Car-body plants need a floor-mounted, six-axis welding robot arm. It carries heavy spot-welding guns round a body, and in other cells holds heavy work in front of arc welders. Guns of this weight are now steered by hand from a hoist, which is slow and wears people out.

The arm runs two shifts a day among spatter, dust and splashes, and serves fixtures on all sides. An existing cabinet, standing apart, supplies 200 V three-phase motor power. The arm goes onto the plants' floor plates and takes the guns they own. If control fails at full speed, the main axes must be caught mechanically, as ISO 10218-1 asks.

| Need | Target or limit |
|---|---|
| Payload | 220 kg |
| Gun's centre of mass | up to 300 mm before the tool face and 250 mm off its axis |
| Reach, swivel axis to wrist centre | 2,666 mm |
| Working sector | all round, no dead angle |
| Speed | swivel, shoulder, elbow 90°/s; wrist roll and bend 125°/s; twist 190°/s |
| Wrist bend | at least ±110° |
| Repeatability | ±0.1 mm |
| Mass | at most 1,200 kg |
| Floor area of the standing part | at most 1,200 × 800 mm, supply from the rear |
| Surroundings | IP54, up to 40 °C |
| Floor plate | eight M20 threads at (±229, ±306) and (±306, ±229) mm |
| Tool face | six M10 on 125 mm and six on 160 mm circles; two 9 mm dowels on each; 76 mm spigot, 10 mm high |
| Volume | 400 a year |
| Works cost | at most €30,000 |

---

**What the gun asks of each axis**

The gun weighs 220 × 9.81 = 2,158 N. I put the flange 235 mm beyond the wrist centre, so the gun's centre of mass lies at most √(535² + 250²) = 590 mm from that centre. That gives 1,270 N m about roll and bend, and 2,158 × 0.25 = 540 N m about twist.

The reach comes from 312 mm between swivel and shoulder, a lower arm of 1,100 and a forearm of 1,250 set 230 above the elbow. At 80° of lean: 312 + 1,100 sin 80° + √(1,250² + 230²) = 2,666 mm.

At full stretch the payload at the flange alone gives 2,158 × 1.50 = 3,240 N m at the elbow and 2,158 × 2.59 = 5,580 at the shoulder. With the arm's own weight I estimate 4,270 and 10,000 N m. The gun's overhang adds up to 770 to each.

**Four choices that set the layout**

| Problem | Taken | Turned down |
|---|---|---|
| Shoulder load | gas spring, 34 to 38 kN | Counterweight: 5,130 N m of relief on a 0.5 m tail needs 1,050 kg, which breaks the mass limit. No balance: twice the reducer's rating |
| Wrist motors | behind the elbow, driving through three concentric shafts | At the wrist: 3 × 13.1 kg × 9.81 × 1.25 m = 480 N m more at the elbow, whose motor has 400 to spare |
| Swivel stop | a saddle that trails along a notch in the base | Fixed post with a crush cup on each side: 110 mm cups at radius 316 take 20° each from the circle |
| Wrist leads | end at the elbow | Through the forearm: its middle is full of shafts, and roll would twist them |

The spring runs from a clevis on the turning body to a nose on the lower arm, 204 mm from the shoulder axis. It is longest at 2.7° of lean, so it pushes the arm back towards upright from both sides. At 80° of lean it gives 37 kN × 0.174 m = 6,400 N m. The greatest load left is at a middling lean, estimated at 4,870 N m.

**Motor and reducer against load**

Two motor sizes serve six axes, which helps the cost aim. I allow 85 per cent efficiency, less 2 for each further gear mesh.

| Axis | Load at the brief's limits, N m | Motor gives, N m | Reducer rated, N m |
|---|---|---|---|
| Swivel | none standing; 3,900 allowed for accelerating | 32 × 180 × 0.83 = 4,780 | 4,900 |
| Shoulder | 5,640 | 32 × 228 × 0.85 = 6,200 | 4,900 |
| Elbow | 5,040 | 32 × 200 × 0.85 = 5,440 | 4,400 |
| Roll | 1,270 | 14.3 × 127.8 × 0.83 = 1,520 | 1,470 |
| Bend | 1,270 | 14.3 × 127.3 × 0.81 = 1,470 | 1,470 |
| Twist | 540 | 14.3 × 89.8 × 0.75 = 960 | 1,080 |

The margin of 200 N m at roll and bend carries the hand's own weight: it would bear over 80 kg even at the tool face. Under standing load, the shoulder and elbow reducers go over their ratings only with an overhung gun and the forearm stretched out near level. That misses the brief, so before release both must give way to larger units at about the same ratios, rated above 5,640 and 5,040 N m plus what their own weight adds. They add cost, and mass where it counts, so the seats in the castings and the shoulder's load, for which its motor has 560 to spare, have to be worked out again.

The reducers are cycloidal, for low play, and their own main bearings carry the links. At shoulder and elbow the motor shaft stands directly in the reducer's input, so both pilots are bored in line.

The forearm's most stressed section is a tube of 138/118 mm. Payload, overhang and wrist weight bend it with about 3,460 N m, or 3,460,000 / 120,000 = 29 MPa, against a yield of 165. The elbow drive's peak, 9,300 N m, raises that to about 29 × 9,300 / 5,040 = 54. Sand-cast A356-T6 endures only some 60, and less at the screw pads, so fatigue has to be worked out.

**Three shafts, one inside another**

The inner shaft turns at up to 3,020 rpm. At 16 mm diameter and about 1.02 m between bearings it would whirl at π²/L² × d/4 × √(E/ρ), about 1,850 rpm. A PTFE strip in a groove at mid-span steadies it in the middle shaft's bore.

Each shaft is fixed at the wrist and slides at its rear bearing, because the aluminium forearm grows about 0.3 mm more than steel over 0.7 m and 40 K. Seals between the shafts keep the grease rooms apart. The wrist's neck is 86 mm thick, so that the hand can fold past 110°.

**Castings at 400 a year**

At this volume die-casting tools for pieces this large would not pay under the cost aim. Sand casting asks for 1.2° of draft, 3 mm of stock on cut faces and openings for the cores. Iron goes where stiffness matters or the section is slim; aluminium serves the rest from the elbow on, where weight costs torque.

| Pieces | Material | Process |
|---|---|---|
| Base, turning body, lower arm, spring clevis, wrist body | ductile iron | sand-cast, machined |
| Elbow housing, forearm, tilting housing, bend cover | aluminium A356, T6 | sand-cast, machined |
| Gear cover | aluminium 6061-T6 | laser-cut, reamed |
| Spur gears, cross shafts | 16MnCr5 | turned, hobbed, case-hardened, ground |
| Outer and middle shafts, cartridges, cable sleeve, idler pin | C45 | turned, seats ground |
| Inner shaft | hardened shafting | cut to length, keyways milled, ends ground |
| Tool flange | C45 | turned, blackened |
| Spring pins; trailing stop | 42CrMo4 | turned; milled |
| Crush cups | S235 | turned |
| Connector box, covers, brackets | DC01, S235 | laser-cut, bent where needed, powder-coated |
| Panel gasket; back-up board | foam; FR4 | die-cut; etched and populated |

The roll pinion runs at π × 0.1 m × 51.5/s = 16 m/s, so flanks are ground after hardening. Motors, reducers, mitre gears, bearings, seals, gas spring and connectors are bought.

**Catching a runaway**

One degree past either swivel limit the saddle meets a steel cup, which folds. I estimate 137 kN over 71 mm, or 9.7 kJ. A cast post stands behind each cup. At 120°/s the stretched arm and its drive would bring 9.1 kJ, and both energies are estimates that may be out by more than the 7 per cent between them. A thicker cup would push harder on all that holds it, so I lower the speed instead: the swivel's servo driver is set to 100°/s at most and trips above that, which leaves 9.1 × (100/120)² = 6.3 kJ. Even if the larger elbow reducer took all 160 kg that the mass limit leaves, 1.4 m out, it would add only 0.5. A motor that still pushes at its peak, 9,800 N m or 31 kN at the cup, adds 2.2 over the 71 mm. That makes 9.0 kJ and leaves the cup only 8 per cent in hand, so the stop must be tested with the motor pushing. Should the trip fail as well, the motor could reach 133°/s, and the post would have to take the last 4.6 of 14.3 kJ. Whether post, saddle, the turning body's lug that pushes it and the reducers' main bearings bear the crushing force is to be tested. At shoulder and elbow a lug on the lower arm runs between polyurethane pads, 3° and 1° past the limits. They aren't shown to catch a runaway: the payload alone, at the stretched arm's flange, brings ½ × 220 × (2.59 × 1.83)² = 2.5 kJ to the shoulder's and 1.0 to the elbow's, while 48 kN squeezes a pad by 6 mm, which takes about 0.15. Before release both need stops with a longer crushing stroke, sized for the whole arm. Two buffers catch the bend axis. Roll and twist have no stop.

**Getting power past three joints**

The motors take the cabinet's 200 V. Connectors sit in a sealed box behind the base, so the standing part stays narrow. The leads rise through an 84 mm sleeve in the hollow swivel joint; a cable transit below and a clamp above spread the twist over 800 mm. One conduit climbs outside the lower arm and loops into the elbow's outer face, clear of the arm.

**Building and servicing it**

1. Equip the base, then lower the turning body onto it with the swivel reducer.
2. Fit the shoulder drive and hang the lower arm on it.
3. Build wrist, shafts and forearm on a bench, join them to the elbow, and bolt the whole to the lower arm.
4. Pin in the spring uncharged, fit the harness, grease, then charge the spring.

Each reducer lies between a grease nipple and an outlet plug. The encoder battery is changed from outside, and a crushed cup is held by one screw.

**Check against the brief**

The model doesn't have the larger reducers named above yet: it still has the smaller ones at shoulder and elbow, with their seats.

| Target | Verdict |
|---|---|
| Payload | met by the motors; reducers to be tested: with 220 kg at the flange they bear 4,870 and 4,270 N m, by estimate, against ratings of 4,900 and 4,400; the shoulder has under 1 per cent in hand, so the links must be weighed |
| Gun's centre of mass | wrist met; missed for lasting work with the forearm stretched out level: shoulder and elbow reducers are 15 per cent over rating, which shortens their life |
| Reach | met, 2,666 mm |
| Working sector | met, ±180° |
| Speed | geared for 100, 105, 115, 145, 145, 220°/s; the shoulder motor then turns at 3,990 of its 4,000 rpm. Not shown under load: lifting 5,640 N m at 90°/s takes 5,640 × 1.57 / 0.85 = 10.4 kW from a 5 kW motor, and elbow, roll and bend also ask for more than their motors' rated power, so the torque curves and duty of all four must be checked |
| Wrist bend | met, ±128° |
| Repeatability | to be tested |
| Mass | to be weighed with the larger reducers: 955 kg nominal without them; the links' estimates add up to 1,040, which leaves 160 for these reducers and their seats |
| Floor area | met, about 1,050 × 680 mm |
| IP54, 40 °C | to be tested; gasket, closed nuts and cable transit seal the box |
| Two shifts, spatter | open: the life of reducers and leads is to be reckoned from the plants' welding cycle, and the conduit tried under spatter |
| Mechanical stops | shoulder and elbow need longer stops than their pads; swivel to be tested, with the motor pushing; at 100°/s the cups have over 40 per cent in hand by estimate with the motor off, but only 8 if it pushes at its peak, with a heavier elbow reducer counted |
| Floor plate, tool face | met: eight 23 mm holes at the plate's threads; six M10 and two 9 mm holes on each circle; a 76 mm recess, 12 deep, for the guns' 10 mm spigot |
| Volume | suited to sand castings and laser-cut sheet |
| Cost | not costed, which must be done before release; two motor sizes, sand castings, plain sheet and bought mitre gears serve it |

design.py (build123d, millimetres) builds the pieces and their assembly, and ends with product, the parts list, where each made piece names the folder of its shop programs. Its other words: bodies: what moves as one, the first standing still; joins: how the copies of a body hold; joints: a tree, each at 0 in the pose drawn; flexible: thin and springy; stops: copies that meet at the end of a range; loops: pins that close a linkage; couples: gears, screws, belts and cables; followers: pushed along until they touch; cables: drawn only; order: each copy with the way it comes from, and how far; show: about six seconds of the product at work; stands: false if it is held, hung or bolted down; mounted: what a wall, door or bench holds; pushed: stays until it is moved on; yearly: how many are made in a year; spec: the ratings, loads, sizes and flows of such a product; drives: what moves each axis; tools: tool points with their payload. Part 1 of 5:

FILE: design.py
"""Six-axis arm for spot welding and heavy handling: 220 kg payload, 2666 mm reach."""

import math
from collections import defaultdict, namedtuple
from contextlib import contextmanager

from build123d import *


# ---------------------------------------------------------------- axes and pose
J2_X, J2_Z = 312, 700
LOWER_ARM, ELBOW_OFFSET, FOREARM, HAND = 1100, 230, 1250, 235
SWIVEL, LEAN, RISE = 4, -28, 25  # turning body, lower arm from upright, forearm from level
J1_RANGE, J2_RANGE, J3_RANGE, J4_RANGE, J5_RANGE, J6_RANGE = (-180, 180), (-65, 80), (-80, 190), (-360, 360), (-128, 128), (-360, 360)

FLOOR = Pos()
TURN = Rot(0, 0, SWIVEL)
ARM = TURN * Pos(J2_X, 0, J2_Z) * Rot(0, LEAN, 0)
ELBOW = ARM * Pos(0, 0, LOWER_ARM) * Rot(0, -LEAN - RISE, 0)
FORE = ELBOW * Pos(0, 0, ELBOW_OFFSET)
WRIST = FORE * Pos(FOREARM, 0, 0)

# ---------------------------------------------------------------- shop sizes
STOCK, DRAFT, LEAD_IN, EDGE = 3, 1.2, 1, 0.5
SNUG, SMALL_SNUG, FREE = 0.015, 0.01, 0.05  # interference of a ground seat, and of one under 35 mm; play of a slip fit
RING_SNUG, HOUSED, FLOAT = 0.006, 0.004, 0.015  # ball bearings: interference of a 15 mm journal (k5) and of an outer ring that is held between shoulders (K6); play of a ring that slides
ROLLER_SNUG = 0.03  # the outer rings of the roller bearings (P7); warm aluminium lets go of this, so a circlip keeps the one in the forearm
FLOAT_ROOM, SHIM = 1, 1  # behind a ring that slides; thickness of a shim ring
PILOT_PLAY = 0.1  # a pilot bore that is milled round is this much over its size
IN_LINE = 0.02  # play of the two H7 pilots at J2 and at J3, where the motor's shaft stands in the reducer's input: the two axes are 0.02 apart at most
CLINCH = {3: (4.2, 4.2, 12), 4: (5.4, 7.9, 11), 5: (6.4, 8.7, 11), 6: (8.7, 11, 4)}  # clinch nuts, and the M3 standoff: hole, body, height
BLIND = {3: 6, 4: 7, 5: 7}  # those in the connector box are closed; depth of their threads
BACKLASH, MITRE_BACKLASH = 0.16, 0.24
PITCH = {3: 0.5, 4: 0.7, 5: 0.8, 6: 1, 8: 1.25, 10: 1.5, 12: 1.75, 16: 2, 20: 2.5, 24: 3}
TAP_DRILL = {3: 2.5, 4: 3.3, 5: 4.2, 6: 5, 8: 6.8, 10: 8.5, 12: 10.2, 16: 14, 24: 21}
CLEAR = {3: 3.4, 4: 4.5, 5: 5.5, 6: 6.6, 8: 9, 10: 11, 12: 13.5, 16: 17.5}
WASHERS = {8: (8.4, 16, 1.6), 10: (10.5, 20, 2), 20: (21, 37, 3)}  # ISO 7089, hardened
END_WASHERS = {5: (5.3, 20, 3), 8: (8.4, 32, 5), 12: (13, 45, 6)}  # hardened; each clamps a hub against its shaft's shoulder
HEAD = {3: (5.5, 2.5), 4: (7, 3), 5: (8.5, 4), 6: (10, 5), 8: (13, 6), 10: (16, 8), 12: (18, 10), 16: (24, 14), 20: (30, 17)}  # ISO 4762: diameter, key
WAYS = {"+X": (1, 0, 0), "-X": (-1, 0, 0), "+Y": (0, 1, 0), "-Y": (0, -1, 0), "+Z": (0, 0, 1), "-Z": (0, 0, -1)}


def side(way, at=(0, 0, 0)):
    """The plane through a point that looks along +X, -X, +Y and so on."""
    return Plane(origin=at, x_dir=(0, 1, 0) if "X" in way else (1, 0, 0), z_dir=WAYS[way])


def spots(way, centre, places):
    return [tuple(side(way, centre).from_local_coords((u, v, 0))) for u, v in places]


def polar(radius, angle):
    return radius * math.cos(math.radians(angle)), radius * math.sin(math.radians(angle))


def ring(way, centre, pcd, count, start=None):
    """Points on a bolt circle; they straddle the axes unless start is given."""
    return spots(way, centre, [polar(pcd / 2, (180 / count if start is None else start) + 360 * k / count) for k in range(count)])


def sector(inner, outer, angle, half, radius=0, centre=(0, 0)):
    """The four corners of a block that lies between two radii."""
    return [(centre[0] + polar(r, a)[0], centre[1] + polar(r, a)[1], radius) for r, a in ((inner, angle - half), (outer, angle - half), (outer, angle + half), (inner, angle + half))]


def corners(u, v):
    return [(u, v), (-u, v), (-u, -v), (u, -v)]


def lifted(way, points, by):
    return [tuple(Vector(p) + Vector(WAYS[way]) * by) for p in points]


# Machined features. way: the side that the tool comes from. A bore or flat stands on its floor and is high as far as there is metal.
Bore = namedtuple("Bore", "way floor d high cored fit", defaults=(0, False))
Spigot = namedtuple("Spigot", "way floor d spigot high")
Flat = namedtuple("Flat", "way floor wide long high turn", defaults=(0,))
Groove = namedtuple("Groove", "way floor d high bore")  # for a circlip
Back = namedtuple("Back", "way face inner outer high")  # the back of a flange, where screw heads bear
Drill = namedtuple("Drill", "way at d deep reamed", defaults=(False,))
Cheeks = namedtuple("Cheeks", "way centre d wide")  # the two inner faces of a fork, cut through its pin's bore
Sink = namedtuple("Sink", "way at d high")  # counterbores and spot faces, given by their floors
Tap = namedtuple("Tap", "way at d deep pitch", defaults=(None,))

# ---------------------------------------------------------------- bought drives
Bolts = namedtuple("Bolts", "pcd count d")
EndScrew = namedtuple("EndScrew", "d long deep hub")  # in a shaft's tapped end: screw, depth of the thread, and length of the hub that it clamps
Motor = namedtuple("Motor", "frame flange stator brake encoder cap pilot bolts shaft reach shoulder key rotor end")
BIG_MOTOR = Motor(176, 18, 210, 270, 310, 110, 114.3, Bolts(200, 4, 12), 35, 65, 11, (10, 3.3), 104, EndScrew(12, 30, 28, 56))
WRIST_MOTOR = Motor(120, 12, 140, 180, 208, 64, 110, Bolts(145, 4, 8), 22, 55, 8, (8, 3.3), 68, EndScrew(8, 25, 19, 52))
SOCKET_D, SOCKET_HIGH, PLUG_LONG = {"power": 40, "wrist power": 28, "encoder": 17}, 14, 46
FITTING, FITTING_THREAD = (56, 38), (50, 8)  # outside and bore of a conduit fitting, which is as long as a plug; its M50 x 1.5

# A reducer is measured from its output face: flange is where the case's flange begins and ends.
Reducer = namedtuple("Reducer", "ratio d seat carrier long flange case out bore")
J1_REDUCER = Reducer(45, 440, 370, 300, 155, (90, 125), Bolts(410, 16, 16), Bolts(250, 16, 16), 140)
J2_REDUCER = Reducer(228, 330, 278, 240, 137, (25, 55), Bolts(304, 16, 12), Bolts(200, 12, 16), 60)
J3_REDUCER = Reducer(200, 295, 244, 214, 125, (23, 50), Bolts(270, 16, 12), Bolts(176, 12, 16), 60)
J4_REDUCER = Reducer(71, 204, 160, 136, 75, (30, 50), Bolts(181, 12, 8), Bolts(112, 12, 10), 62)
J5_REDUCER = Reducer(105, 200, 160, 136, 69, (26, 46), Bolts(181, 12, 8), Bolts(112, 12, 10), 40)
J6_REDUCER = Reducer(81, 200, 160, 136, 62, (30, 52), Bolts(181, 12, 8), Bolts(100, 12, 8), 30)
CARRIER_GRIP = 48  # under the heads of the screws that pass through the J4 and J5 carriers
J4_HUB = 22  # the J4 input's ground hub stands out behind its case, for a lip seal
DOWEL, GUIDE_DOWEL, SMALL_DOWEL = (12, 28), (12, 40), (6, 16)  # one clocks each case and each carrier; the long ones guide the heavy links onto their pilots
DOWELS = {DOWEL: "Dowel", SMALL_DOWEL: "Small dowel"}
# Beside a pilot or a round dowel stands a diamond pin. It bears on two lands only, and so gives 0.17 or more each way along the line between the two
DIAMOND_PINS = {DOWEL: "Diamond pin", GUIDE_DOWEL: "Long diamond pin", SMALL_DOWEL: "Small diamond pin"}
DIAMOND_LAND, DIAMOND_ANGLE, DIAMOND_PLAY = {12: 2.5, 6: 1}, 60, 0.08  # by diameter, the lands' width as in DIN 6321 C; the angle between the flats; the head's play

BEARINGS = {"6002": (15, 32, 9), "6202": (15, 35, 11), "6302": (15, 42, 13), "6906": (30, 47, 9), "NU1006": (30, 55, 13), "NU1009": (45, 75, 16), "6816": (80, 100, 10), "6824": (120, 150, 16)}
SEAT_6002 = BEARINGS["6002"][1] - HOUSED
# Needle bearing HK1612
NEEDLE_BORE = 16  # shaft diameter, inside the needles
NEEDLE_OD = 22  # outside diameter, once pressed in
NEEDLE_L = 12  # width
NEEDLE_NEEDLE = 2  # needle diameter
NEEDLE_N = 22  # needles
NEEDLE_WALL = 1.0  # cup wall
NEEDLE_BEARING = (NEEDLE_BORE, NEEDLE_OD, NEEDLE_L)
Circlip = namedtuple("Circlip", "bore thick groove slot lug back hole gap")  # DIN 472
NOSE_CLIP, FOREARM_CLIP = Circlip(35, 1.5, 37, 1.6, 5.4, 3.4, 2.5, 6.8), Circlip(75, 2.5, 78, 2.65, 7.8, 6.6, 3, 9.8)
SLEEVE_SEAL, SHAFT_SEAL, CHEEK_SEAL, ROLL_SEAL = (95, 125, 12), (48, 62, 8), (80, 95, 8), (J4_REDUCER.bore, 90, 10)
NECK_SEAL, OUTER_SEAL, INNER_SEAL, CARTRIDGE_SEAL = (32, 42, 7), (32, 40, 4), (16, 22, 3), (15, 28, 7)  # they part the grease rooms of elbow, J4, J5 and J6
LIP_BITE = 0.5  # the outer and inner seals have no garter spring: their lips press by being this much under the shaft's radius
SWITCH_HIGH, SWITCH_GAP, DOG = 54, 4, (24, 8, 26)  # a switch reaches 8 mm; a dog's head: diameter and height, and its M10 stud
Key = namedtuple("Key", "wide high deep hub")  # DIN 6885 A, with its depth in the shaft and in the hub
KEY, WIDE_KEY, KEY_LONG = Key(5, 5, 3, 2.3), Key(8, 7, 4, 3.3), 14
SHIM_RINGS = {"Small shim ring": (15, 18, SHIM), "Large shim ring": (30, 35, SHIM)}  # they touch the inner rings only, and widen a shaft's shoulder beyond a ring's corner

# ---------------------------------------------------------------- end stops and zero holes
# At J2 and J3 a lug on the lower arm's inner side runs between two pads. lug, half: its angle and half angle; radius, y: the pads' middle; overrun: degrees past each limit.
Stop = namedtuple("Stop", "lug half radius y overrun")
J2_STOP, J3_STOP = Stop(61, 7, 253, -25, 3), Stop(274, 6, 200, -86, 1)
STOP_PAD, STOP_PLATE, STOP_HOLES = (60, 40, 25), 5, [(-17, 0), (17, 0)]  # the drive's peak, 48 kN, squeezes a pad by a quarter
# J1 turns a full circle, so its stop trails: a steel saddle rides in a notch of the base's rim, held down by the skirt, and the skirt's lug pushes its tooth along.
# One degree past either limit the saddle meets a steel cup, which folds up against a post of the base; the post and the notch's end are the solid stop behind it
# A cup takes the stretched arm at full speed, with its drive and a gun at the wrist's rated moment. The drive's peak torque leaves it whole.
J1_STOP, J1_OVERRUN = Rot(0, 0, 6), 1  # at J1's zero the lug looks along this frame's -y, and the notch lies about its +y
SKIRT_LUG, LUG_Z, LUG_TAPER = (276, 312, 22), (274, 330), 7.2  # root, reach and half width at the root; its taper lets it draw from the sand
SADDLE, SADDLE_Z, SADDLE_GROOVE = (50, 251, 338), (229, 241, 278), (261, 289)  # half length, inner and outer edge; its legs, its seat and its top
TOOTH, TOOTH_TOP, FLANK_ANGLE, FLANK_ROOT = (296, 313), 306, 15, 286
STOP_SWING = FLANK_ANGLE - LUG_TAPER + J1_OVERRUN  # each way
CUP, CUP_RADIUS, CUP_Z = (44, 36, 110, 6), 316, 252  # outside, bore, length and bottom
NOTCH, NOTCH_WALL, NOTCH_Z = 33.5, (232, 246, 266), (180, 272)  # half angle; radii of the wall that closes the well behind it, and of the channel for the saddle's inner leg
CUP_POST, CUP_POST_TOP = [(0, -40), (0, 26, 3), (-30, 26, 20), (-76, -70), (-36, -52)], 274  # from the cup's seat: along the cup, and outward
SKIRT_HOLES_Z, SKIRT_HOLES = 298, 12  # the ring of M12 takes further lugs, which narrow J1's range
BUFFER, BUFFER_X = (20, 5, 8), -150  # diameter, height and M6 stud of the J5 buffers, above and below the wrist's neck
ZERO_HOLE = (6, 8)  # a reamed pair lies across each joint; at zero the two pins of a gauge enter both
J2_ZERO, J3_ZERO, J6_ZERO = -12, 150, 60  # their angles

# ---------------------------------------------------------------- base
FOOT, FOOT_TOP, PAD, RELIEF = 331, 40, 136, 4
ANCHORS, ANCHOR_LONG = [(*p, FOOT_TOP) for p in corners(229, 306) + corners(306, 229)], 80
EYES, EYE_SHANK = [(*p, FOOT_TOP) for p in corners(301, 301)], 36  # DIN 580 M24
RIM_Z, DECK_Z, DECK_UNDER = 275, 185, 156
DRUM = [(0, RELIEF), (314, RELIEF), (313, 26, 8), (294, 50, 50), (286, RIM_Z + STOCK), (0, RIM_Z + STOCK)]
WELL = [(0, 192), (168, 192, 3), (175, 180, 8), (265, 180, 14), (269, RIM_Z + 9), (0, RIM_Z + 9)]  # round the reducer
DRUM_ROOM = [(0, -40), (275, -40), (277, 30), (273, 160, 22), (152, 160, 4), (146, DECK_UNDER - STOCK), (47, DECK_UNDER - STOCK), (46, 230), (0, 230)]
BASE_WALL, RIB, RIB_FOOT = 16, 14, 80
POCKET_Y, POCKET_Z, POCKET_BOSS, POCKET_WINDOW = 328, 96, (262, 192), (186, 112)
POCKETS, POCKET_HOLES = [(way, (0, k * POCKET_Y, POCKET_Z)) for way, k in (("-Y", -1), ("+Y", 1))], corners(106, 68)
DUCT_X, DUCT_HALF, DUCT_TOP, DUCT_WINDOW = -390, 192, 245, (280, 195)
SWITCH_POST, SWITCH_Z, BASE_GLAND = polar(331, -121), 240, (-355, -115, DUCT_TOP)
ZERO_RIB, BASE_ZERO_Z = (301, 36, 272), 257  # reach, width and top of the rib that bears the zero hole
J1_DRAIN = (0, -62, DECK_UNDER)  # under the reducer, in reach of the near pocket
BOX_HOLES = corners(158, 85) + [(158, 0)]  # the last takes the earth lug
*BOX_SCREWS, EARTH_AT = spots("-X", (DUCT_X, 0, 131), BOX_HOLES)

# ---------------------------------------------------------------- turning body
SKIRT_Z, J1_FACE, J1_MOTOR_Z = 280, DECK_Z + J1_REDUCER.flange[1], 430
TURNTABLE = [(0, SKIRT_Z - STOCK), (290, SKIRT_Z - STOCK), (290, 336, 12), (186, 364, 30), (170, 402, 22), (60, 424), (0, 424)]
GEAR_ROOM = [(0, 235), (305, 235), (305, SKIRT_Z - STOCK), (273, SKIRT_Z - STOCK), (273, 322, 8), (233, 332, 8), (227, J1_FACE - STOCK), (182, J1_FACE - STOCK), (182, 343), (150, 343), (150, 385, 8), (98, 397, 6), (92, 381, 3), (72, 381), (72, 392), (59, 392), (59, 470), (0, 470)]
J1_MODULE, J1_TEETH, J1_MOTOR_ANGLE = 2.5, (28, 112), 125
J1_MOTOR_XY = polar(J1_MODULE * sum(J1_TEETH) / 2, J1_MOTOR_ANGLE)
CENTRE_GEAR_Z, CENTRE_BOLTS, SLEEVE_SEAL_Z = 343, Bolts(160, 6, 8), 417
J2_OUT, J2_MOTOR_Y, RING_BACK = -100, 68, 100
J2_FACE = J2_OUT + J2_REDUCER.flange[1]
RING = [(0, J2_FACE - STOCK), (213, J2_FACE - STOCK, 3), (215.5, 0, 700), (212, RING_BACK + STOCK, 3), (0, RING_BACK + STOCK)]
RING_RECESS = [(0, 140), (191, 140), (193, RING_BACK + 5), (191, -14, 8), (170, -14, 8), (168, 4, 8), (158, 14, 10), (154, J2_MOTOR_Y + STOCK, 8), (0, J2_MOTOR_Y + STOCK)]
# Sections of a lofted body: z, x from, x to, y from, y to, corner radius.
TOWER = [(332, 30, 258, -150, 150, 75), (375, 50, 278, -108, 130, 62), (418, 76, 348, -64, 112, 44), (461, 100, 440, -44, 100, 32), (504, 124, 516, -41, 94, 28), (547, 160, 490, -40, 92, 28), (590, 200, 420, -38, 90, 28)]
TOWER_WALL, TOWER_WINDOW = 16, (225, 428, 76)
TOWER_SETBACKS = (8, 14, 18, 22, 8, 10, 10)  # at each section the core stands back from the overhanging front, which so keeps its wall
EAR_Y, EAR_Z = -335, 350
EAR = [(-292, 312, 14), (14, 312, 14), (14, 360, 8), (-292, 360, 8)]
LEDGE_Z = 428
LEDGE = [(268, 372), (378, 396, 8), (378, LEDGE_Z + 5, 4), (285, LEDGE_Z + 5)]
LUG_AT, LUG_R, LUG_HOLE = (462, 930), 40, 25
BUTTRESS = [(200, 0, 0), (290, 0, 5), (290, 30, 14), (150, 112, 0)]  # along a stop pad's seat, behind it, and corner radius
GUARD_Z, GUARD_X, GUARD_WIDE = 806, (-190, 500), 226
GUARD_SCREWS = [(J2_X + k * 173, RING_BACK, GUARD_Z) for k in (-1, 1)]
BRACKET_SCREWS = [(x, EAR_Y, 333) for x in (-44, -16)]
J2_SWITCH_AT = (332, -100, LEDGE_Z)
DOG_OVERRUN = 5  # a dog stands square before the J2 switch this far past each limit; its edge trips it from 1 degree on

# gas spring, from a clevis on the turning body to the nose of the lower arm
# Its dead centre lies where the arm stands nearly upright, so it works against the arm's weight both ways.
SPRING_Y, SPRING_FOOT, SPRING_NOSE, NOSE_R = -252, (-190, 465), (180, 95), 75
SPRING_SPARE = 12  # degrees past J2's limits that its stroke allows: more than a crushed stop pad does
SPRING_D, SPRING_BODY, SPRING_ROD, SPRING_EYE, SPRING_BORE = 150, (75, 470), 40, (84, 39), 80
PIN_D, PIN_LONG, PIN_BOLTS, SLOT = 40, 104, Bolts(58, 3, 6), 42
CAST_SLOT, SLOT_BOSS, EYE_PLAY = 50, 58, 0.2  # each fork is cast wide, with two bosses that are faced to the eye's bearing
PIN_Y = SPRING_Y - PIN_LONG / 2
CLEVIS_FOOT, CLEVIS_R, CLEVIS_HOLES = (164, PIN_LONG, 26), 50, corners(68, 34)
CLEVIS_DOWELS = [(0, -36), (0, 36)]  # a dowel and a diamond pin take the spring's thrust off the screws

# ---------------------------------------------------------------- lower arm
ARM_PARTING, ARM_WALL = -180, 10
BEAM = [(0, -112, 188, -299, -58, 34), (137, -84, 258, -300, -55, 36), (275, -72, 284, -300, -53, 38), (412, -74, 268, -299, -54, 38), (550, -78, 228, -297, -76, 38),
        (687, -92, 196, -294, -108, 38), (825, -114, 176, -292, -128, 38), (962, -146, 164, -290, -132, 36), (LOWER_ARM, -164, 158, -288, -133, 34)]
HUB_Y, HUB_SEAT, HUB_R = -174, -132, 200
HUB = [(0, -50), (HUB_R - 3, -50, 4), (HUB_R, HUB_Y, 9), (0, HUB_Y)]
HUB_CUP = [(0, -40), (173, -40), (169, -108, 8), (135, -108, 4), (131, -93), (72, -93), (66, -108, 4), (0, -108)]
HUB_DISH = [(0, -148), (38, -148, 6), (46, HUB_SEAT - STOCK, 5), (140, HUB_SEAT - STOCK, 12), (146, -152, 5), (172, -156, 6), (180, HUB_Y - 2), (0, HUB_Y - 2)]
ARCH = [(-160, 352), (-30, 336, 120), (78, 290, 70), (110, 105), (320, 105), (320, -60), (-160, -60)]
ARCH_FILLET = (60, -58, 342)  # radius, x of its inner face and z of its top
ARCH_LINING = [(-160, 362), (-27, 346, 130), (87, 297, 80), (105, 192, 12), (242, 159, 60), (242, -60), (-160, -60)]  # a wall and a floor close the beam's box behind the arch
ARCH_WINDOW = (8, 255, 70)  # x, z and diameter of the core's print in that floor
NOSE = [(0, -168), (NOSE_R, -168), (NOSE_R - 2, PIN_Y - STOCK, 22), (0, PIN_Y - STOCK)]
J3_OUT, J3_MOTOR_Y, TOP_SEAT = -175, 3, -205
J3_FACE = J3_OUT + J3_REDUCER.flange[1]
TOP_HUB = [(0, -128), (168, -128, 3), (171, ARM_PARTING), (167, -293, 20), (0, -293)]
TOP_CUP = [(0, -118), (153, -118), (150, -179, 6), (122, -179, 4), (118, -168), (62, -168), (58, -179, 4), (0, -179)]
TOP_DISH = [(0, -220), (34, -220, 5), (42, TOP_SEAT - STOCK, 4), (132, TOP_SEAT - STOCK, 12), (143, -297), (0, -297)]
PAD_Y = -300
Window = namedtuple("Window", "x z wide long")
WINDOWS = [Window(36, 832, 44, 44), Window(54, 684, 56, 104)]
WINDOW_LAP = 17
ARM_BRACKETS = [(18, 905, 90), (66, 583, -90)]  # x and z of the foot, and the way in which the tongue points
BRACKET_FOOT = [(0, -26), (0, 26)]

# ---------------------------------------------------------------- elbow and forearm (x along the forearm)
MOTOR_X, CASE_FRONT, FOREARM_X, CASE_SIDE = 154, 249, 265, -110
ELBOW_BARREL = [(0, J3_FACE - STOCK), (155, J3_FACE - STOCK, 4), (159, 0), (158, J3_MOTOR_Y + STOCK, 3), (0, J3_MOTOR_Y + STOCK)]
GEAR_CASE = [(CASE_SIDE - STOCK, -129, 85), (0, -132), (192, -128, 30), (192, 6, 30), (150, 128, 30), (0, 132), (CASE_SIDE - STOCK, 129, 30)]
NECK_TOP, NECK_FRONT, ELBOW_BOSS = 218, 236, (226, 40, 380)  # the boss on the gear case, by its x, width and top, takes a lifting eye
NECK_SADDLE = [(100, NECK_TOP, 10), (MOTOR_X - 6, 140, 22), (MOTOR_X - 6, ELBOW_OFFSET)]  # under the J6 motor the neck sweeps up into the gear case's back
NECK_BLEND = 12  # between the neck's flanks and the barrel
NECK_POCKET = [(40, 130), (120, 50), (146, 50), (146, 97), (212, 97, 8), (212, 123, 8), (146, 123), (146, 250), (40, 250)]  # between the neck's two walls
CASE_RELIEFS = [(128, 238, 100), (56, 140, 68)]  # y, z and diameter of the pockets between the motors
JUNCTION_X, JUNCTION_Y, JUNCTION_Z = 250, (-62, 150), (-46, 104)
JUNCTION_CENTRE = (JUNCTION_X, sum(JUNCTION_Y) / 2, sum(JUNCTION_Z) / 2)
JUNCTION_ROOM, JUNCTION_HOLES = (172, 116, 92), corners(94, 62)
WRIST_MODULE, GEAR_WIDE = 2, 16
# The three spur pairs behind the forearm: teeth of pinion and wheel, where the motor stands, where the teeth begin, the pinion's hub.
Pair = namedtuple("Pair", "pinion wheel angle x hub")
J4_PAIR, J5_PAIR, J6_PAIR = Pair(50, 90, -27, 229, 48), Pair(47, 57, 37, 198, 38), Pair(37, 41, 123, 172, 35)
PAIRS = [J4_PAIR, J5_PAIR, J6_PAIR]
FOREARM_PILOT, FOREARM_FLANGE, FOREARM_BOLTS = 190, 20, Bolts(216, 12, 10)
ELBOW_JUNCTION = (212, CASE_SIDE, 236)
J4_OUT = -235  # from the wrist centre
J4_FACE, COLLAR = FOREARM + J4_OUT - J4_REDUCER.flange[1], 42
ROLL_SEAL_X = J4_FACE - 44  # a web and a seal close the J4 reducer's own grease room
TUBE = [(0, 250), (120, 250), (120, FOREARM_X + FOREARM_FLANGE + 2), (92, FOREARM_X + FOREARM_FLANGE + 5, 6), (78, 305, 25), (69, 455, 400), (67, 880, 60), (78, J4_FACE - COLLAR - 5, 3), (102, J4_FACE - COLLAR - 2), (102, J4_FACE + 8), (0, J4_FACE + 8)]
TUBE_ROOM = [(0, 215), (27, 215), (27, 294), (66, 294, 14), (59, 455), (57, 880), (60, ROLL_SEAL_X - 9, 8), (42, ROLL_SEAL_X - 7), (42, ROLL_SEAL_X + 13), (64, ROLL_SEAL_X + 13), (64, J4_FACE + 45), (0, J4_FACE + 45)]
GUIDE_PADS, GUIDE_TOP, GUIDE_HOLES = (464, 660), 80, [(0, -22), (0, 22)]

# ---------------------------------------------------------------- wrist (from the wrist centre)
WRIST_SKIRT, J5_OUT, CARTRIDGE_Y, NOSE_FACE = -262, -66, 56, 54
WRIST_NECK = [(0, -272), (97, -272), (97, -218, 10), (43, -172, 20), (43, -40), (0, -40)]
WRIST_BARREL = [(0, -76), (70, -76), (70, 22, 20), (58, 42, 20), (57, 66), (0, 66)]
WRIST_BLEND = 12  # between neck and barrel
NECK_ROOM = [(0, -305), (80, -305), (80, -242), (46, -242), (46, -228), (27, -190, 20), (27, -92), (18, -86), (18, -60), (30, -60), (46.5, -44), (46.5, 22), (23, 40), (23, 105), (0, 105)]
CROSS_ROOM = [(0, -105), (41, -105), (41, 0), (23, 20), (23, 95), (0, 95)]
Mitre = namedtuple("Mitre", "module teeth face bore hub front back")  # front and back: from the apex
SMALL_MITRE, LARGE_MITRE = Mitre(2.5, 18, 10, 15, 24, 18, 35), Mitre(2.5, 32, 14, 30, 44, 34, 63)
TRAIN_TEETH, TRAIN_Y, TRAIN_WIDE = (24, 30), 82, 12
IDLER_X = WRIST_MODULE * sum(TRAIN_TEETH) / 2
CROSS_X, IDLER_TURN, WRIST_BEARING_X = 2 * IDLER_X, 178, -LARGE_MITRE.back - SHIM - BEARINGS["6906"][2]
CARTRIDGE_BOLTS, CARTRIDGE_SPIGOT, CARTRIDGE_TOP = Bolts(66, 4, 6), 52, 78
HEAD_FLAT = CARTRIDGE_Y - 6  # a flat on the head's core leaves a wall between the J6 grease room and the second cartridge's pocket
# The inner shaft runs right through the wrist's centre. Its mitre gear stands beyond it, between a 6202 in the nose, 22 from the teeth, and a needle bearing in the middle shaft, 47 from them
# At J6's rated and peak torque the 6202 bears 0.42 and 1.0 kN of its 3.75 static, the needles 0.2 and 0.5 of their 9.5.
NOSE_BEARING_X, NOSE_CARTRIDGE_X, NOSE_BOLTS, END_CAP = SMALL_MITRE.back + SHIM, 33, Bolts(64, 4, 5), (37, 7)
NOSE_CLIP_X, NECK_SEAL_X = NOSE_BEARING_X + BEARINGS["6202"][2], WRIST_BEARING_X - NECK_SEAL[2] - LEAD_IN
J5_FACE, J6_OUT, J6_SEAT_DEEP = J5_OUT - J5_REDUCER.flange[0], 218, 11
J6_FACE, CHEEK_Y, CHEEK_INNER, BEND_R = J6_OUT - J6_REDUCER.flange[1], 101, 59, 110
HEAD_CONE = [(0, 74), (18, 74, 8), (58, 108, 400), (100, 143, 14), (100, J6_FACE + 45), (0, J6_FACE + 45)]
HEAD_ROOM = [(0, 92), (27, 92, 10), (30, 125), (66, 152), (66, J6_FACE + 45), (0, J6_FACE + 45)]
NEAR_CHEEK, CHEEK = [(0, BEND_R), (112, 62)], [(0, 68), (CROSS_X, 54)]  # centres and radii of their two ends
CHEEK_ROUND, CHEEK_BLEND = 4, 15  # the near cheek's inner edge, and its root on the head, which passes all of J5's torque
COVER_HOLES = [polar(59, a) for a in (90, 150, 210, 270)] + [(CROSS_X + u, v) for u, v in (polar(48, 75), polar(48, -75))]
COVER_THICK, COVER_DOWELS = 8, [(-59, 0), (CROSS_X + 34, 34)]  # a dowel and a diamond pin keep the idler's two centre distances
CHEEK_BEARING_Y = 69
BEND_SEAT = J5_OUT - J5_REDUCER.flange[1]
# Bend cover: radius, and height above its seat on the reducer.
BEND_COVER = [(0, -21), (BEND_R, -21), (BEND_R - 1, 19, 9), (86, 27, 12), (72, 36, 16), (20, 39), (0, 39)]
BEND_CUP = [(0, -50), (99, -50), (99, -STOCK), (77, -STOCK), (77, 21, 2), (70, 26, 6), (0, 28)]
FLANGE_D, FLANGE_THICK, FLANGE_RECESS, FLANGE_CIRCLES, FLANGE_DOWEL = 180, 20, (76, 12), (125, 160), 9

# ---------------------------------------------------------------- turned pieces: (diameter, as far as) from one end, outside and inside
Turned = namedtuple("Turned", "outer inner", defaults=((),))
# The spur gears run at up to 16 m/s. They are drawn as finished; the hob leaves stock on the flanks, and after hardening they go out to a gear grinder, for ISO grade 6.
Teeth = namedtuple("Teeth", "module count start end")


def tip(module, count):
    return module * (count + 2)


SetScrew = namedtuple("SetScrew", "d long z")  # across a hub, opposite its key
SLEEVE = Turned([(108, 8), (100.1, 40), (SLEEVE_SEAL[0], 284)], [(84, 284)])
CENTRE_TEETH, SWIVEL_TEETH = Teeth(J1_MODULE, J1_TEETH[1], 7, 32), Teeth(J1_MODULE, J1_TEETH[0], 0, 27)
CENTRE_GEAR = Turned([(120 - FREE, 4), (180, 7), (tip(*CENTRE_TEETH[:2]), 32), (128, 36), (120 + SNUG, 52)], [(106, 52)])
SWIVEL_LONG = 70
SWIVEL_PINION = Turned([(tip(*SWIVEL_TEETH[:2]), 27), (52, SWIVEL_LONG)], [(END_WASHERS[12][1] + 1, SWIVEL_LONG - BIG_MOTOR.end.hub), (BIG_MOTOR.shaft + SMALL_SNUG, SWIVEL_LONG)])
# Each of the three long shafts is fixed at the wrist only. As the forearm warms, the outer and middle shafts slide on their rear bearings' rollers, and the inner shaft's rear bearing in its seat.
J4_WHEEL = Turned([(tip(WRIST_MODULE, J4_PAIR.wheel), GEAR_WIDE), (66, 30), (53, 35)], [(55 - ROLLER_SNUG, 13), (49, 14), (45, 35)])
J5_BOSS = 4  # behind the teeth; the 6302's seat in it lies clear of the keyway
J5_WHEEL = Turned([(56, J5_BOSS), (tip(WRIST_MODULE, J5_PAIR.wheel), J5_BOSS + GEAR_WIDE), (46, 34)], [(BEARINGS["6302"][1] + FLOAT, BEARINGS["6302"][2] + FLOAT_ROOM), (30, 34)])
J6_WHEEL = Turned([(tip(WRIST_MODULE, J6_PAIR.wheel), GEAR_WIDE), (28, 21), (23, 22)], [(15 - RING_SNUG, 22)])
J4_LOCK, J5_LOCK = SetScrew(5, 8, 23), SetScrew(5, 8, 27)
END_GAP, INNER_END, INNER_EDGE = 0.5, (5, 12), 0.3  # the inner shaft stops short of each end washer; its end screws; its deburred edges
OUTER_X, MIDDLE_X, INNER_X, SHAFT_SEAL_X = 243, 208, J6_PAIR.x + END_GAP, 290  # rear ends of the concentric shafts
OUTER_LONG = FOREARM + J4_OUT - J4_REDUCER.long - J4_HUB + 30 - OUTER_X
NEEDLE_X = -LARGE_MITRE.front  # the needle bearing lies ahead of the gear that is shrunk on the middle shaft, and so keeps its clearance
MIDDLE_LONG = FOREARM + NEEDLE_X + NEEDLE_BEARING[2] + EDGE - MIDDLE_X
INNER_D, INNER_LONG = 15, FOREARM + NOSE_CLIP_X - END_GAP - INNER_X
OUTER_SHAFT = Turned([(45 + SNUG, 37), (48, 50), (50, OUTER_LONG - 30), (45 + SNUG, OUTER_LONG)], [(OUTER_SEAL[1], OUTER_SEAL[2] + EDGE), (35, OUTER_LONG)])
MIDDLE_SHAFT = Turned([(30 + SMALL_SNUG, 34 + SHIM), (OUTER_SEAL[0], 44), (33, FOREARM + J4_OUT - 25 - MIDDLE_X), (NECK_SEAL[0], FOREARM + WRIST_BEARING_X - MIDDLE_X), (30 + SMALL_SNUG, MIDDLE_LONG)],
                      [(INNER_SEAL[1] - SNUG, INNER_SEAL[2] + EDGE), (18, FOREARM + NEEDLE_X - INNER_SEAL[2] - MIDDLE_X), (NEEDLE_BEARING[1] - SNUG, MIDDLE_LONG)])
# Hard ground shafting, h6, on which the needles and two seals run; the mitre gear's thrust goes to the 6202, and none passes the shoulders.
INNER_SHAFT = Turned([(INNER_D + RING_SNUG, MIDDLE_X - FLOAT_ROOM + SHIM - INNER_X), (NEEDLE_BEARING[0], FOREARM + SMALL_MITRE.front - INNER_X), (INNER_D + RING_SNUG, INNER_LONG)])
# The middle shaft, straight within 0.2, turns at up to 2560 rpm and would whirl at 4500. The inner one turns at up to 3020 and would whirl at 1800:
# a bush steadies it halfway. This is a guide strip, wrapped into a groove of the inner shaft, that runs in the drawn bore with a wide play
STEADY, STEADY_PLAY, STEADY_Z = (INNER_D, MIDDLE_SHAFT.inner[1][0], 15), 0.25, 530
OUTER_KEYS, MIDDLE_KEYS, INNER_KEYS, CROSS_KEYS = (13, OUTER_LONG - 14), (12.5, MIDDLE_LONG - 33.5), (11.5, INNER_LONG - 19.5), (9,)
CROSS_TEETH = Teeth(WRIST_MODULE, TRAIN_TEETH[0], TRAIN_Y - SMALL_MITRE.front, TRAIN_Y + TRAIN_WIDE - SMALL_MITRE.front)
CROSS_SHAFT = Turned([(15 + RING_SNUG, CARTRIDGE_TOP - SMALL_MITRE.front), (20, CROSS_TEETH.start), (tip(*CROSS_TEETH[:2]), CROSS_TEETH.end)])
IDLER_TEETH = Teeth(WRIST_MODULE, TRAIN_TEETH[1], 0, TRAIN_WIDE)
IDLER = Turned([(tip(*IDLER_TEETH[:2]), TRAIN_WIDE)], [(28, 3), (BEARINGS["6002"][1] - SMALL_SNUG, TRAIN_WIDE)])
IDLER_SPIGOT, WASHER = 14, (8.4, 21, 4)  # DIN 7349 M8
IDLER_PIN = Turned([(15 + RING_SNUG, 9), (20, 11), (28, 16), (IDLER_SPIGOT - FREE, 23)])
CARTRIDGE = Turned([(CARTRIDGE_SPIGOT - FREE, 21), (80 - FLOAT, 44), (84, 45.5)], [(SEAT_6002, 9), (CARTRIDGE_SEAL[1], 34), (SEAT_6002, 45.5)])  # it slides into the cheek's bearing, and its collar keeps that in
NOSE_LONG = 26
NOSE_CARTRIDGE = Turned([(CARTRIDGE_SPIGOT - FREE, NOSE_FACE - NOSE_CARTRIDGE_X), (76, NOSE_LONG)], [(30, NOSE_BEARING_X - NOSE_CARTRIDGE_X), (BEARINGS["6202"][1] + FLOAT, NOSE_LONG - END_CAP[1]), (END_CAP[0], NOSE_LONG)])
SPRING_PIN = Turned([(PIN_D - FREE, PIN_LONG), (74, PIN_LONG + 8)])
CRUSH_CUP = Turned([(CUP[0], CUP[2])], [(0, CUP[3]), (CUP[1], CUP[2])])
TOOL_FLANGE = Turned([(FLANGE_D, FLANGE_THICK)], [(J6_REDUCER.carrier, 3), (0, FLANGE_THICK - FLANGE_RECESS[1]), (FLANGE_RECESS[0], FLANGE_THICK)])  # its web closes the J6 reducer

# ---------------------------------------------------------------- sheet pieces
# A leg is a flat stretch: its length, its outline (u along the strip, v across; a number is the half width) and its holes (u, v, diameter or "M5" or a Clinch).
Leg = namedtuple("Leg", "long shape holes windows", defaults=((), ()))
Clinch = namedtuple("Clinch", "d on_top", defaults=(True,))
Sheet = namedtuple("Sheet", "thick legs bends", defaults=((),))
THIN, THICK, STRAP, PLATE, SLAB = 2, 3, 4, 5, 8  # the inside radius of a bend is one thickness
BOX_X, BOX_HALF, BOX_Z = -560, 190, (12, 250)
BOX_MID, BOX_TALL = sum(BOX_Z) / 2, (BOX_Z[1] - BOX_Z[0]) / 2
CONNECTORS, CONNECTOR_HOLES = [(y, 153) for y in (62, 0, -62)], corners(65, 17.5)  # upright size 24 B bulkhead housings: J1 to J3, J4 to J6, signals
BOARD, BOARD_HOLES, BOARD_AT, STANDOFF = (100, 56, 1.6), corners(45, 23), (-128, BOX_MID), CLINCH[3][2] - THICK  # upright
BATTERY, BATTERY_AT, BATTERY_HOLES, BOARD_PLUGS = (70, 36, 22), (-60, 58), [(-43, 0), (43, 0)], [(42, 8), (24, 18)]
BATTERY_FLANGE = 4
PANEL_HOLES, HOOD_X, HOOD_SCREW_Z = corners(178, 107) + corners(60, 107) + [(-178, 0), (178, 0)], (-425, -530), 230
# The box is welded tight, and sealed to IP54 by a gasket under its panel and a transit round the leads
BOX_WINDOW, GASKET, SPACER = (332, 190, 10), 3, (5.3, 10, 2)  # the spacers stick in the foam, and let it be squeezed by a third
TRANSIT, TRANSIT_WINDOW, TRANSIT_HOLES = (104, 20), 84, corners(43, 43)
CLAMP_HOLES, CLAMP_HIGH, CONDUIT = [(0, -38), (0, 38)], 34, 46
CLAMP_LEAN = 11  # the conduit leaves the upper clamp leaning back, so that it keeps its radius when the forearm folds over
# Diameters of the leads. Their cores are 16 mm2 for J1 to J3 and 6 mm2 for J4 to J6: by IEC 60204-1, four circuits of them in one conduit at 40 C bear 35 and 19.5 A
POWER_LEAD, WRIST_LEAD, SIGNAL_LEAD, SWITCH_LEAD, TRUNK = 20, 14, 8, 6, 40
# Each lead's diameter and its place in the bundle that passes J1; they stand further apart in the transit, where the J1 switch's lead joins them
TRUNK_WAY, J1_WAY, J2_WAY, J1_SIGNAL_WAY, J2_SIGNAL_WAY, SWITCH_WAY = BUNDLE_WAYS = [(TRUNK, -12, 0), (POWER_LEAD, 19, 10.5), (POWER_LEAD, 19, -10.5), (SIGNAL_LEAD, 10, -26), (SIGNAL_LEAD, 10, 26), (SWITCH_LEAD, -16, -24)]
SPREAD = 1.2
BUNDLE, BUNDLE_HIGH, BUNDLE_HOLES = 64, 50, [(0, -44), (0, 44)]  # a clamp holds the leads above J1
SPLITTER, ELBOW_HOLES, SHOULDER_HOLES = (60, 72), [(0, -43), (0, 43)], [(0, -57), (0, 43)]  # the shoulder junction's lower screw lies clear of its port
SHOULDER_HIGH, ELBOW_HIGH, SHOULDER_PORT_Z = 74, 62, 42
SHOULDER_PORTS = [side("-Y", (0, -SPLITTER[1] / 2, SHOULDER_PORT_Z)), side("+X", (SPLITTER[0] / 2, 0, SHOULDER_PORT_Z))]  # for the trunk and the conduit
ELBOW_PORT = side("+Z", (0, 0, ELBOW_HIGH))  # it looks away from the lower arm's plane
SHOULDER_JUNCTION = (45, EAR_Y - SLAB, 596)
SWITCH_HOLES = [(-20, 0), (20, 0)]
USER_SOCKETS = [(-62, 30), (-26, 30)]


def rectangle(u0, u1, v0, v1, radius=0):
    return [(u0, v0, radius), (u1, v0, radius), (u1, v1, radius), (u0, v1, radius)]


def centred(wide, long, radius=0, u=0, v=0):
    return rectangle(u - wide / 2, u + wide / 2, v - long / 2, v + long / 2, radius)


def holes(places, d, u=0, v=0):
    return [(u + a, v + b, d) for a, b in places]


def window_holes(w):
    return [(0, k * (w.long / 2 + 9)) for k in (-1, 1)]


def window_cover(w):
    return Sheet(THIN, [Leg(0, centred(w.wide + 2 * WINDOW_LAP, w.long + 2 * WINDOW_LAP, w.wide / 2 + WINDOW_LAP - 1), holes(window_holes(w), CLEAR[6]))])


POCKET_COVER = Sheet(THIN, [Leg(0, centred(238, 164, 5), holes(POCKET_HOLES, CLEAR[6]))])
ROUND_COVER, LONG_COVER = map(window_cover, WINDOWS)
JUNCTION_COVER = Sheet(PLATE, [Leg(0, [(-106, -75, 4), (106, -75, 4), (106, -16, 4), (240, -16, 4), (240, 75, 4), (-106, 75, 4)], holes(JUNCTION_HOLES, CLEAR[6]) + holes(USER_SOCKETS, "M20x1"))])
HARNESS_BRACKET = Sheet(SLAB, [Leg(0, [(-62, 318, 5), (2, 318, 5), (2, 440, 30), (104, 490, 15), (104, 690, 15), (70, 722, 15), (-52, 640, 15), (-40, 520, 30), (-62, 440, 30)],
                                    [(x, z, CLEAR[8]) for x, _, z in BRACKET_SCREWS] + holes(SHOULDER_HOLES, "M6", SHOULDER_JUNCTION[0], SHOULDER_JUNCTION[2]))])
BOX_END = centred(2 * BOX_HALF, 2 * BOX_TALL, 2 * THICK)
FRAME_X = BOX_X + SPACER[2] + PLATE  # the frame's inner face
SHELL_X, SHELL_HALF, SHELL_LEG = (DUCT_X - PLATE + FRAME_X) / 2, (DUCT_X - PLATE - FRAME_X) / 2, BOX_TALL - 2 * THICK
SHELL_NUTS = [(HOOD_SCREW_Z - BOX_MID, SHELL_X - x, Clinch(5)) for x in HOOD_X]
BOX_SHELL = Sheet(THICK, [Leg(SHELL_LEG, SHELL_HALF, SHELL_NUTS), Leg(2 * (BOX_HALF - 2 * THICK), SHELL_HALF), Leg(SHELL_LEG, SHELL_HALF, [(SHELL_LEG - u, v, nut) for u, v, nut in SHELL_NUTS])], (90, 90))
BOX_BULKHEAD = Sheet(PLATE, [Leg(0, BOX_END, holes(BOX_HOLES, CLEAR[6]) + [(0, 0, TRANSIT_WINDOW)] + holes(TRANSIT_HOLES, "M5"))])
BOX_FRAME = Sheet(PLATE, [Leg(0, BOX_END, holes(PANEL_HOLES, "M5"), [centred(*BOX_WINDOW)])])
PANEL_SHAPE = centred(2 * BOX_HALF - 2, 2 * BOX_TALL - 2, 5)
PANEL_GASKET = Sheet(GASKET, [Leg(0, PANEL_SHAPE, holes(PANEL_HOLES, SPACER[1] - 0.3), [centred(*BOX_WINDOW)])])
PANEL_NUTS = [*[(y + v, z + u, Clinch(4)) for y, z in CONNECTORS for u, v in CONNECTOR_HOLES], *holes([p[::-1] for p in BOARD_HOLES], Clinch(3), *BOARD_AT), *holes(BATTERY_HOLES, Clinch(4), *BATTERY_AT)]
PANEL_WINDOWS = [centred(36, 112, 3, *at) for at in CONNECTORS] + [centred(BATTERY[0] + 2, BATTERY[1] + 2, 5, *BATTERY_AT)]
BOX_PANEL = Sheet(THICK, [Leg(0, [(u, v + BOX_MID, r) for u, v, r in PANEL_SHAPE], holes(PANEL_HOLES, CLEAR[5], 0, BOX_MID) + PANEL_NUTS, PANEL_WINDOWS)])
HOOD_FRONT, HOOD_LONG, HOOD_Z, HOOD_CHEEK = DUCT_X - 1, 324, 140, 109
HOOD_SHIM = (5, 10, SHIM)  # DIN 988. The hood drops over the box with this much play on each side, and shims of 0.5 to 1.5 fill it at the screws
HOOD_HALF = BOX_HALF + SHIM
HOOD_SHAPE = [(HOOD_CHEEK, 0), (82, 0, 4), (82, -174, 6), (0, -174, 4), (0, -222, 10), (90, -HOOD_LONG, 6), (HOOD_CHEEK, -HOOD_LONG)]
HOOD_HOLES = [(HOOD_SCREW_Z - HOOD_Z, x - HOOD_FRONT, CLEAR[5]) for x in HOOD_X]
HOOD = Sheet(THICK, [Leg(HOOD_CHEEK, HOOD_SHAPE, HOOD_HOLES), Leg(2 * (HOOD_HALF - THICK), rectangle(0, 2 * (HOOD_HALF - THICK), -HOOD_LONG, 0)),
                     Leg(HOOD_CHEEK, [(HOOD_CHEEK - u, *rest) for u, *rest in HOOD_SHAPE], [(HOOD_CHEEK - u, v, d) for u, v, d in HOOD_HOLES])], (90, 90))
GUARD_LIP = 16  # from the lower edge to the screws
MOTOR_GUARD = Sheet(PLATE, [Leg(35, rectangle(0, 35, *GUARD_X), [(GUARD_LIP, x, CLEAR[8]) for x, _, _ in GUARD_SCREWS]), Leg(GUARD_WIDE, rectangle(0, GUARD_WIDE, *GUARD_X)), Leg(16, rectangle(0, 16, *GUARD_X))], (90, 90))
FOOT_U, CLAMP_U = 22, 82
CONDUIT_BRACKET = Sheet(STRAP, [Leg(50, 48, holes(BRACKET_FOOT, CLEAR[8], FOOT_U)), Leg(14, 48), Leg(109, 48, holes([polar(v, 90 + CLAMP_LEAN) for _, v in CLAMP_HOLES], Clinch(6, False), CLAMP_U))], (90, -90))
ANGLE_FOOT, ANGLE_HOLES, ANGLE_U = 20, [(8, 26), (8, 44)], 52
CLAMP_ANGLE = Sheet(THICK, [Leg(ANGLE_FOOT, 53, holes(ANGLE_HOLES, CLEAR[6])), Leg(ANGLE_U + 20, 53, holes(BUNDLE_HOLES, Clinch(6), ANGLE_U))], (90,))
SLEEVE_ANGLE = Plane.XY.shift_origin((-BUNDLE_HIGH - 2 * THICK - ANGLE_FOOT, 0)).offset(J1_MOTOR_Z)  # it stands on the J1 motor's seat


# ================================================================ features that the pieces share
def bent_corners(points):
    """For each corner (u, v[, radius]) of a closed outline: where its arc begins, its middle and where it ends."""
    flat, out = [Vector(p[0], p[1]) for p in points], []
    for k, (p, here) in enumerate(zip(points, flat)):
        back, on = (flat[k - 1] - here).normalized(), (flat[(k + 1) % len(flat)] - here).normalized()
        half = math.radians(back.get_angle(on)) / 2
        if len(p) > 2 and p[2]:
            reach = p[2] / math.tan(half)
            out.append((here + back * reach, here + (back + on).normalized() * (p[2] / math.sin(half) - p[2]), here + on * reach))
        else:
            out.append((here, None, here))
    return out

def outline(points):
    if sum(a[0] * b[1] - a[1] * b[0] for a, b in zip(points, points[1:] + points[:1])) < 0:
        points = points[::-1]
    arcs, edges = bent_corners(points), []
    for (a, middle, b), (following, _, _) in zip(arcs, arcs[1:] + arcs[:1]):
        if middle is not None:
            edges.append(Edge.make_three_point_arc(a, middle, b))
        if (following - b).length > 1e-6:
            edges.append(Edge.make_line(b, following))
    return Face(Wire(edges))


def spin(at, profile, mode=Mode.ADD):
    """Revolves (radius, height[, fillet]) about the plane's normal."""
    revolve(Plane(at.origin, at.x_dir, -at.y_dir) * outline(profile), Axis(at.origin, at.z_dir), mode=mode)


def pad(at, points, high, taper=0, mode=Mode.ADD):
    """Extrudes (u, v[, fillet]) from the plane, backwards if high is negative."""
    if high < 0:
        at, points = Plane(at.origin, at.x_dir, -at.z_dir), [(u, -v, *r) for u, v, *r in points]
    extrude(at * outline(points), abs(high), dir=at.z_dir, taper=taper, mode=mode)


def drafted(at, points, up, down):
    """A prism that tapers both ways from the parting."""
    with BuildPart() as prism:
        pad(at, points, up, DRAFT)
        pad(at, points, -down, DRAFT)
    return prism.part


def rod(at, d, start, end):
    return Solid.make_cylinder(d / 2, end - start, at.offset(start))


def turned_solid(at, profile):
    return Solid.revolve(Plane(at.origin, at.x_dir, -at.y_dir) * outline(profile), 360, Axis(at.origin, at.z_dir))


def lofted(rows, parting, wall=0):
    """A smooth body along z through rounded sections that are widest at the parting."""
    wires = []
    for z, x0, x1, y0, y1, r in rows:
        x0, x1, y0, y1, r = x0 + wall, x1 - wall, y0 + wall, y1 - wall, max(r - wall, 8)
        a, b = (math.tan(math.radians(2 * DRAFT)) * abs(y - parting) for y in (y0, y1))
        points = [(x1, parting), (x1 - b, y1, r), (x0 + b, y1, r), (x0, parting), (x0 + a, y0, r), (x1 - a, y0, r)]
        wires.append((Pos(0, 0, z) * outline(points)).outer_wire())
    return Solid.make_loft(wires)


def drill_point(d):
    return d / 2 / math.tan(math.radians(59))


def tap_sizes(tap):
    """Pitch, core diameter and drilled depth of a tapped hole."""
    pitch = tap.pitch or PITCH[tap.d]
    return pitch, tap.d - pitch if tap.pitch else TAP_DRILL[tap.d], tap.deep + 3 * pitch


def facing(way, at):
    """Like side, for a named way or any direction."""
    return side(way, at) if way in WAYS else Plane(at, z_dir=way)


def cutters(cut):
    """The room that a machined feature takes out."""
    if isinstance(cut, Bore):
        r, lead = cut.d / 2, LEAD_IN * cut.fit
        return [turned_solid(side(cut.way, cut.floor), [(0, 0), (r, 0), *[(r, cut.high - lead)] * cut.fit, (r + lead, cut.high), (0, cut.high)])]
    if isinstance(cut, Spigot):
        return [turned_solid(side(cut.way, cut.floor), rectangle(cut.spigot / 2, cut.d / 2, 0, cut.high))]
    if isinstance(cut, Back):
        return [turned_solid(side(cut.way, cut.face), rectangle(cut.inner / 2, cut.outer / 2, -cut.high, 0))]
    if isinstance(cut, Flat):
        at = side(cut.way, cut.floor)
        return [Solid.extrude(at * (Rot(0, 0, cut.turn) * outline(centred(cut.wide, cut.long, 10))), at.z_dir * cut.high)]
    if isinstance(cut, Groove):
        return [rod(side(cut.way, cut.floor), cut.d, 0, cut.high)]
    if isinstance(cut, Cheeks):
        return [rod(side(cut.way, cut.centre), cut.d, -cut.wide / 2, cut.wide / 2)]
    if isinstance(cut, Sink):
        return [rod(side(cut.way, p), cut.d, 0, cut.high) for p in cut.at]
    if isinstance(cut, Drill):
        profile = [(0, 1), (cut.d / 2, 1), (cut.d / 2, -cut.deep), (0, -cut.deep - drill_point(cut.d))]
    else:
        _, core, deep = tap_sizes(cut)
        profile = [(0, 1), (cut.d / 2, 1), (cut.d / 2, -cut.deep), (core / 2, -cut.deep), (core / 2, -deep), (0, -deep - drill_point(core))]
    return [turned_solid(facing(cut.way, p), profile) for p in cut.at]


def machine(cuts):
    for kinds in ((Bore, Spigot, Back, Flat), (Groove, Cheeks, Sink, Drill, Tap)):
        if tools := [tool for cut in cuts if isinstance(cut, kinds) for tool in cutters(cut)]:
            add(tools, mode=Mode.SUBTRACT)


def circlip_groove(way, floor, clip):
    return Groove(way, floor, clip.groove, clip.slot, clip.bore)


def circle_of(way, centre, bolts, start=None):
    return ring(way, centre, bolts.pcd, bolts.count, start)


def chamfered(steps, way):
    """(radius, z) along a stepped diameter, with its proud corners broken. way: 1 outside, -1 inside."""
    points, z0 = [], 0
    for k, (d, z1) in enumerate(steps):
        r = d / 2
        proud = [d and (j not in range(len(steps)) or way * (d - steps[j][0]) > 2 * EDGE) for j in (k - 1, k + 1)]
        points += [(r - way * EDGE, z0), (r, z0 + EDGE)] if proud[0] else [(r, z0)]
        points += [(r, z1 - EDGE), (r - way * EDGE, z1)] if proud[1] else [(r, z1)]
        z0 = z1
    return points


def turn(steps):
    inside = chamfered(steps.inner, -1) or [(0, 0), (0, steps.outer[-1][1])]
    spin(Plane.XY, chamfered(steps.outer, 1) + inside[::-1])


def gap_flank(module, count, backlash):
    """(radius, half angle of the gap) at four places up a 20 degree involute flank, from the root to past the tip."""
    pitch, angle = module * count / 2, math.radians(20)
    base, root = pitch * math.cos(angle), pitch - 1.25 * module
    involute = lambda a: math.tan(a) - a
    half = lambda r: (math.pi * module / 2 + backlash) / (2 * pitch) - involute(angle) + involute(math.acos(min(base / r, 1)))
    start = max(base, root + 0.1 * module)
    return [(r, half(r)) for r in (root, start, (start + pitch + module) / 2, pitch + 1.05 * module)]


def hob(teeth):
    """Cuts spur teeth about z; one tooth stands on +x."""
    left, right = ([Vector(r * math.cos(a), k * r * math.sin(a)) for r, a in gap_flank(teeth.module, teeth.count, BACKLASH)] for k in (1, -1))
    over = Vector(left[3].X + teeth.module, 0)
    lines = [(right[0], left[0]), (left[0], left[1]), (left[3], over), (over, right[3]), (right[1], right[0])]
    gap = Face(Wire([*(Edge.make_line(*pair) for pair in lines), Edge.make_three_point_arc(*left[1:]), Edge.make_three_point_arc(*right[1:])]))
    slot = Solid.extrude(Pos(0, 0, teeth.start - 0.2) * gap, (0, 0, teeth.end - teeth.start + 0.4))
    add([Rot(0, 0, 360 * (k + 0.5) / teeth.count) * slot for k in range(teeth.count)], mode=Mode.SUBTRACT)


def key_for(d):
    """The middle shaft and the stock gears of bore 30 take the wide key."""
    return WIDE_KEY if round(d) == LARGE_MITRE.bore else KEY


def hub_keyway(bore, start, end, *size):
    wide, high = size or (key_for(bore).wide, key_for(bore).hub)
    pad(Plane.XY.offset(start), rectangle(0, bore / 2 + high, -wide / 2, wide / 2), end - start, mode=Mode.SUBTRACT)


def key_seat(d, z):
    """The plane of a keyway's floor on the +x side of a shaft along z."""
    return Plane((round(d) / 2 - key_for(d).deep, 0, z), (0, 0, 1), (1, 0, 0))


def key_outline(key):
    return centred(KEY_LONG, key.wide, key.wide / 2)


def shaft_keyways(d, places):
    for z in places:
        pad(key_seat(d, z), key_outline(key_for(d)), key_for(d).high, mode=Mode.SUBTRACT)


def leg_shape(leg):
    return leg.shape if isinstance(leg.shape, list) else rectangle(0, leg.long, -leg.shape, leg.shape)


def bend_axis(sheet, k, at):
    return Axis((at * Pos(sheet.legs[k].long, 0, 2 * sheet.thick if sheet.bends[k] > 0 else -sheet.thick)).position, Plane(at).y_dir * -math.copysign(1, sheet.bends[k]))


def leg_places(sheet):
    """Where each leg's underside lies once the piece is folded."""
    places = [Pos()]
    for leg, angle in zip(sheet.legs, sheet.bends):
        centre = 2 * sheet.thick if angle > 0 else -sheet.thick
        places.append(places[-1] * Pos(leg.long, 0, centre) * Rot(0, -angle, 0) * Pos(0, 0, -centre))
    return places


def thread_of(size):
    """Diameter and pitch of "M5" or "M20x1"."""
    d, _, pitch = size[1:].partition("x")
    return int(d), float(pitch) if pitch else None


def hole_size(d):
    return CLINCH[d.d][0] if isinstance(d, Clinch) else thread_of(d)[0] if isinstance(d, str) else d


def fold(sheet):
    with BuildPart() as piece:
        for k, (leg, at) in enumerate(zip(sheet.legs, leg_places(sheet))):
            pad(Plane(at), leg_shape(leg), sheet.thick)
            for window in leg.windows:
                pad(Plane(at), window, sheet.thick, mode=Mode.SUBTRACT)
            if leg.holes:
                add([rod(Plane(at * Pos(u, v)), hole_size(d), 0, sheet.thick) for u, v, d in leg.holes], mode=Mode.SUBTRACT)
            if k < len(sheet.bends):
                span = [p[1] for p in leg_shape(leg) if p[0] == leg.long]
                revolve(at * (Plane.YZ.offset(leg.long) * outline(rectangle(min(span), max(span), 0, sheet.thick))), bend_axis(sheet, k, at), abs(sheet.bends[k]))
    return piece.part


# ================================================================ castings: the outer body, the cores, then what is machined
def cast(body, cores, cuts):
    with BuildPart() as piece:
        add(body)
        for core in cores:
            add(core, mode=Mode.SUBTRACT)
        machine(cuts)
    return piece.part


def motor_seat(way, at, motor, deep, thread, over=PILOT_PLAY / 2):
    """Pilot bore and four threads of a servo motor's flange."""
    return [Bore(way, lifted(way, [at], -deep)[0], motor.pilot + over, deep, motor.pilot - 2 * STOCK, True), Tap(way, circle_of(way, at, motor.bolts), motor.bolts.d, thread)]


def dowels_of(unit):
    """Those of a reducer's case and of its carrier."""
    return (DOWEL, GUIDE_DOWEL) if unit in (J1_REDUCER, J2_REDUCER, J3_REDUCER) else (SMALL_DOWEL, SMALL_DOWEL)


def dowel_spot(way, centre, bolts):
    return ring(way, centre, bolts.pcd, 1, 0)[0]


def clocking(way, centre, bolts, dowel, spare=2):
    """A reamed hole on a bolt circle, between two screws."""
    return Drill(WAYS[way], [dowel_spot(way, centre, bolts)], dowel[0], dowel[1] / 2 + spare, True)


def carrier_dowel(way, centre, unit):
    return clocking(way, centre, unit.out, dowels_of(unit)[1])


def reducer_seat(way, at, unit, deep, thread, cored=None, over=PILOT_PLAY):
    """Pilot bore, threads and dowel hole for a reducer's case."""
    return [Bore(way, lifted(way, [at], -deep)[0], unit.seat + over, deep, cored or unit.seat - 2 * STOCK, True), Tap(way, circle_of(way, at, unit.case), unit.case.d, thread),
            clocking(way, at, unit.case, dowels_of(unit)[0])]


def zero_hole(way, at):
    return Drill(WAYS.get(way, way), [at], *ZERO_HOLE, True)
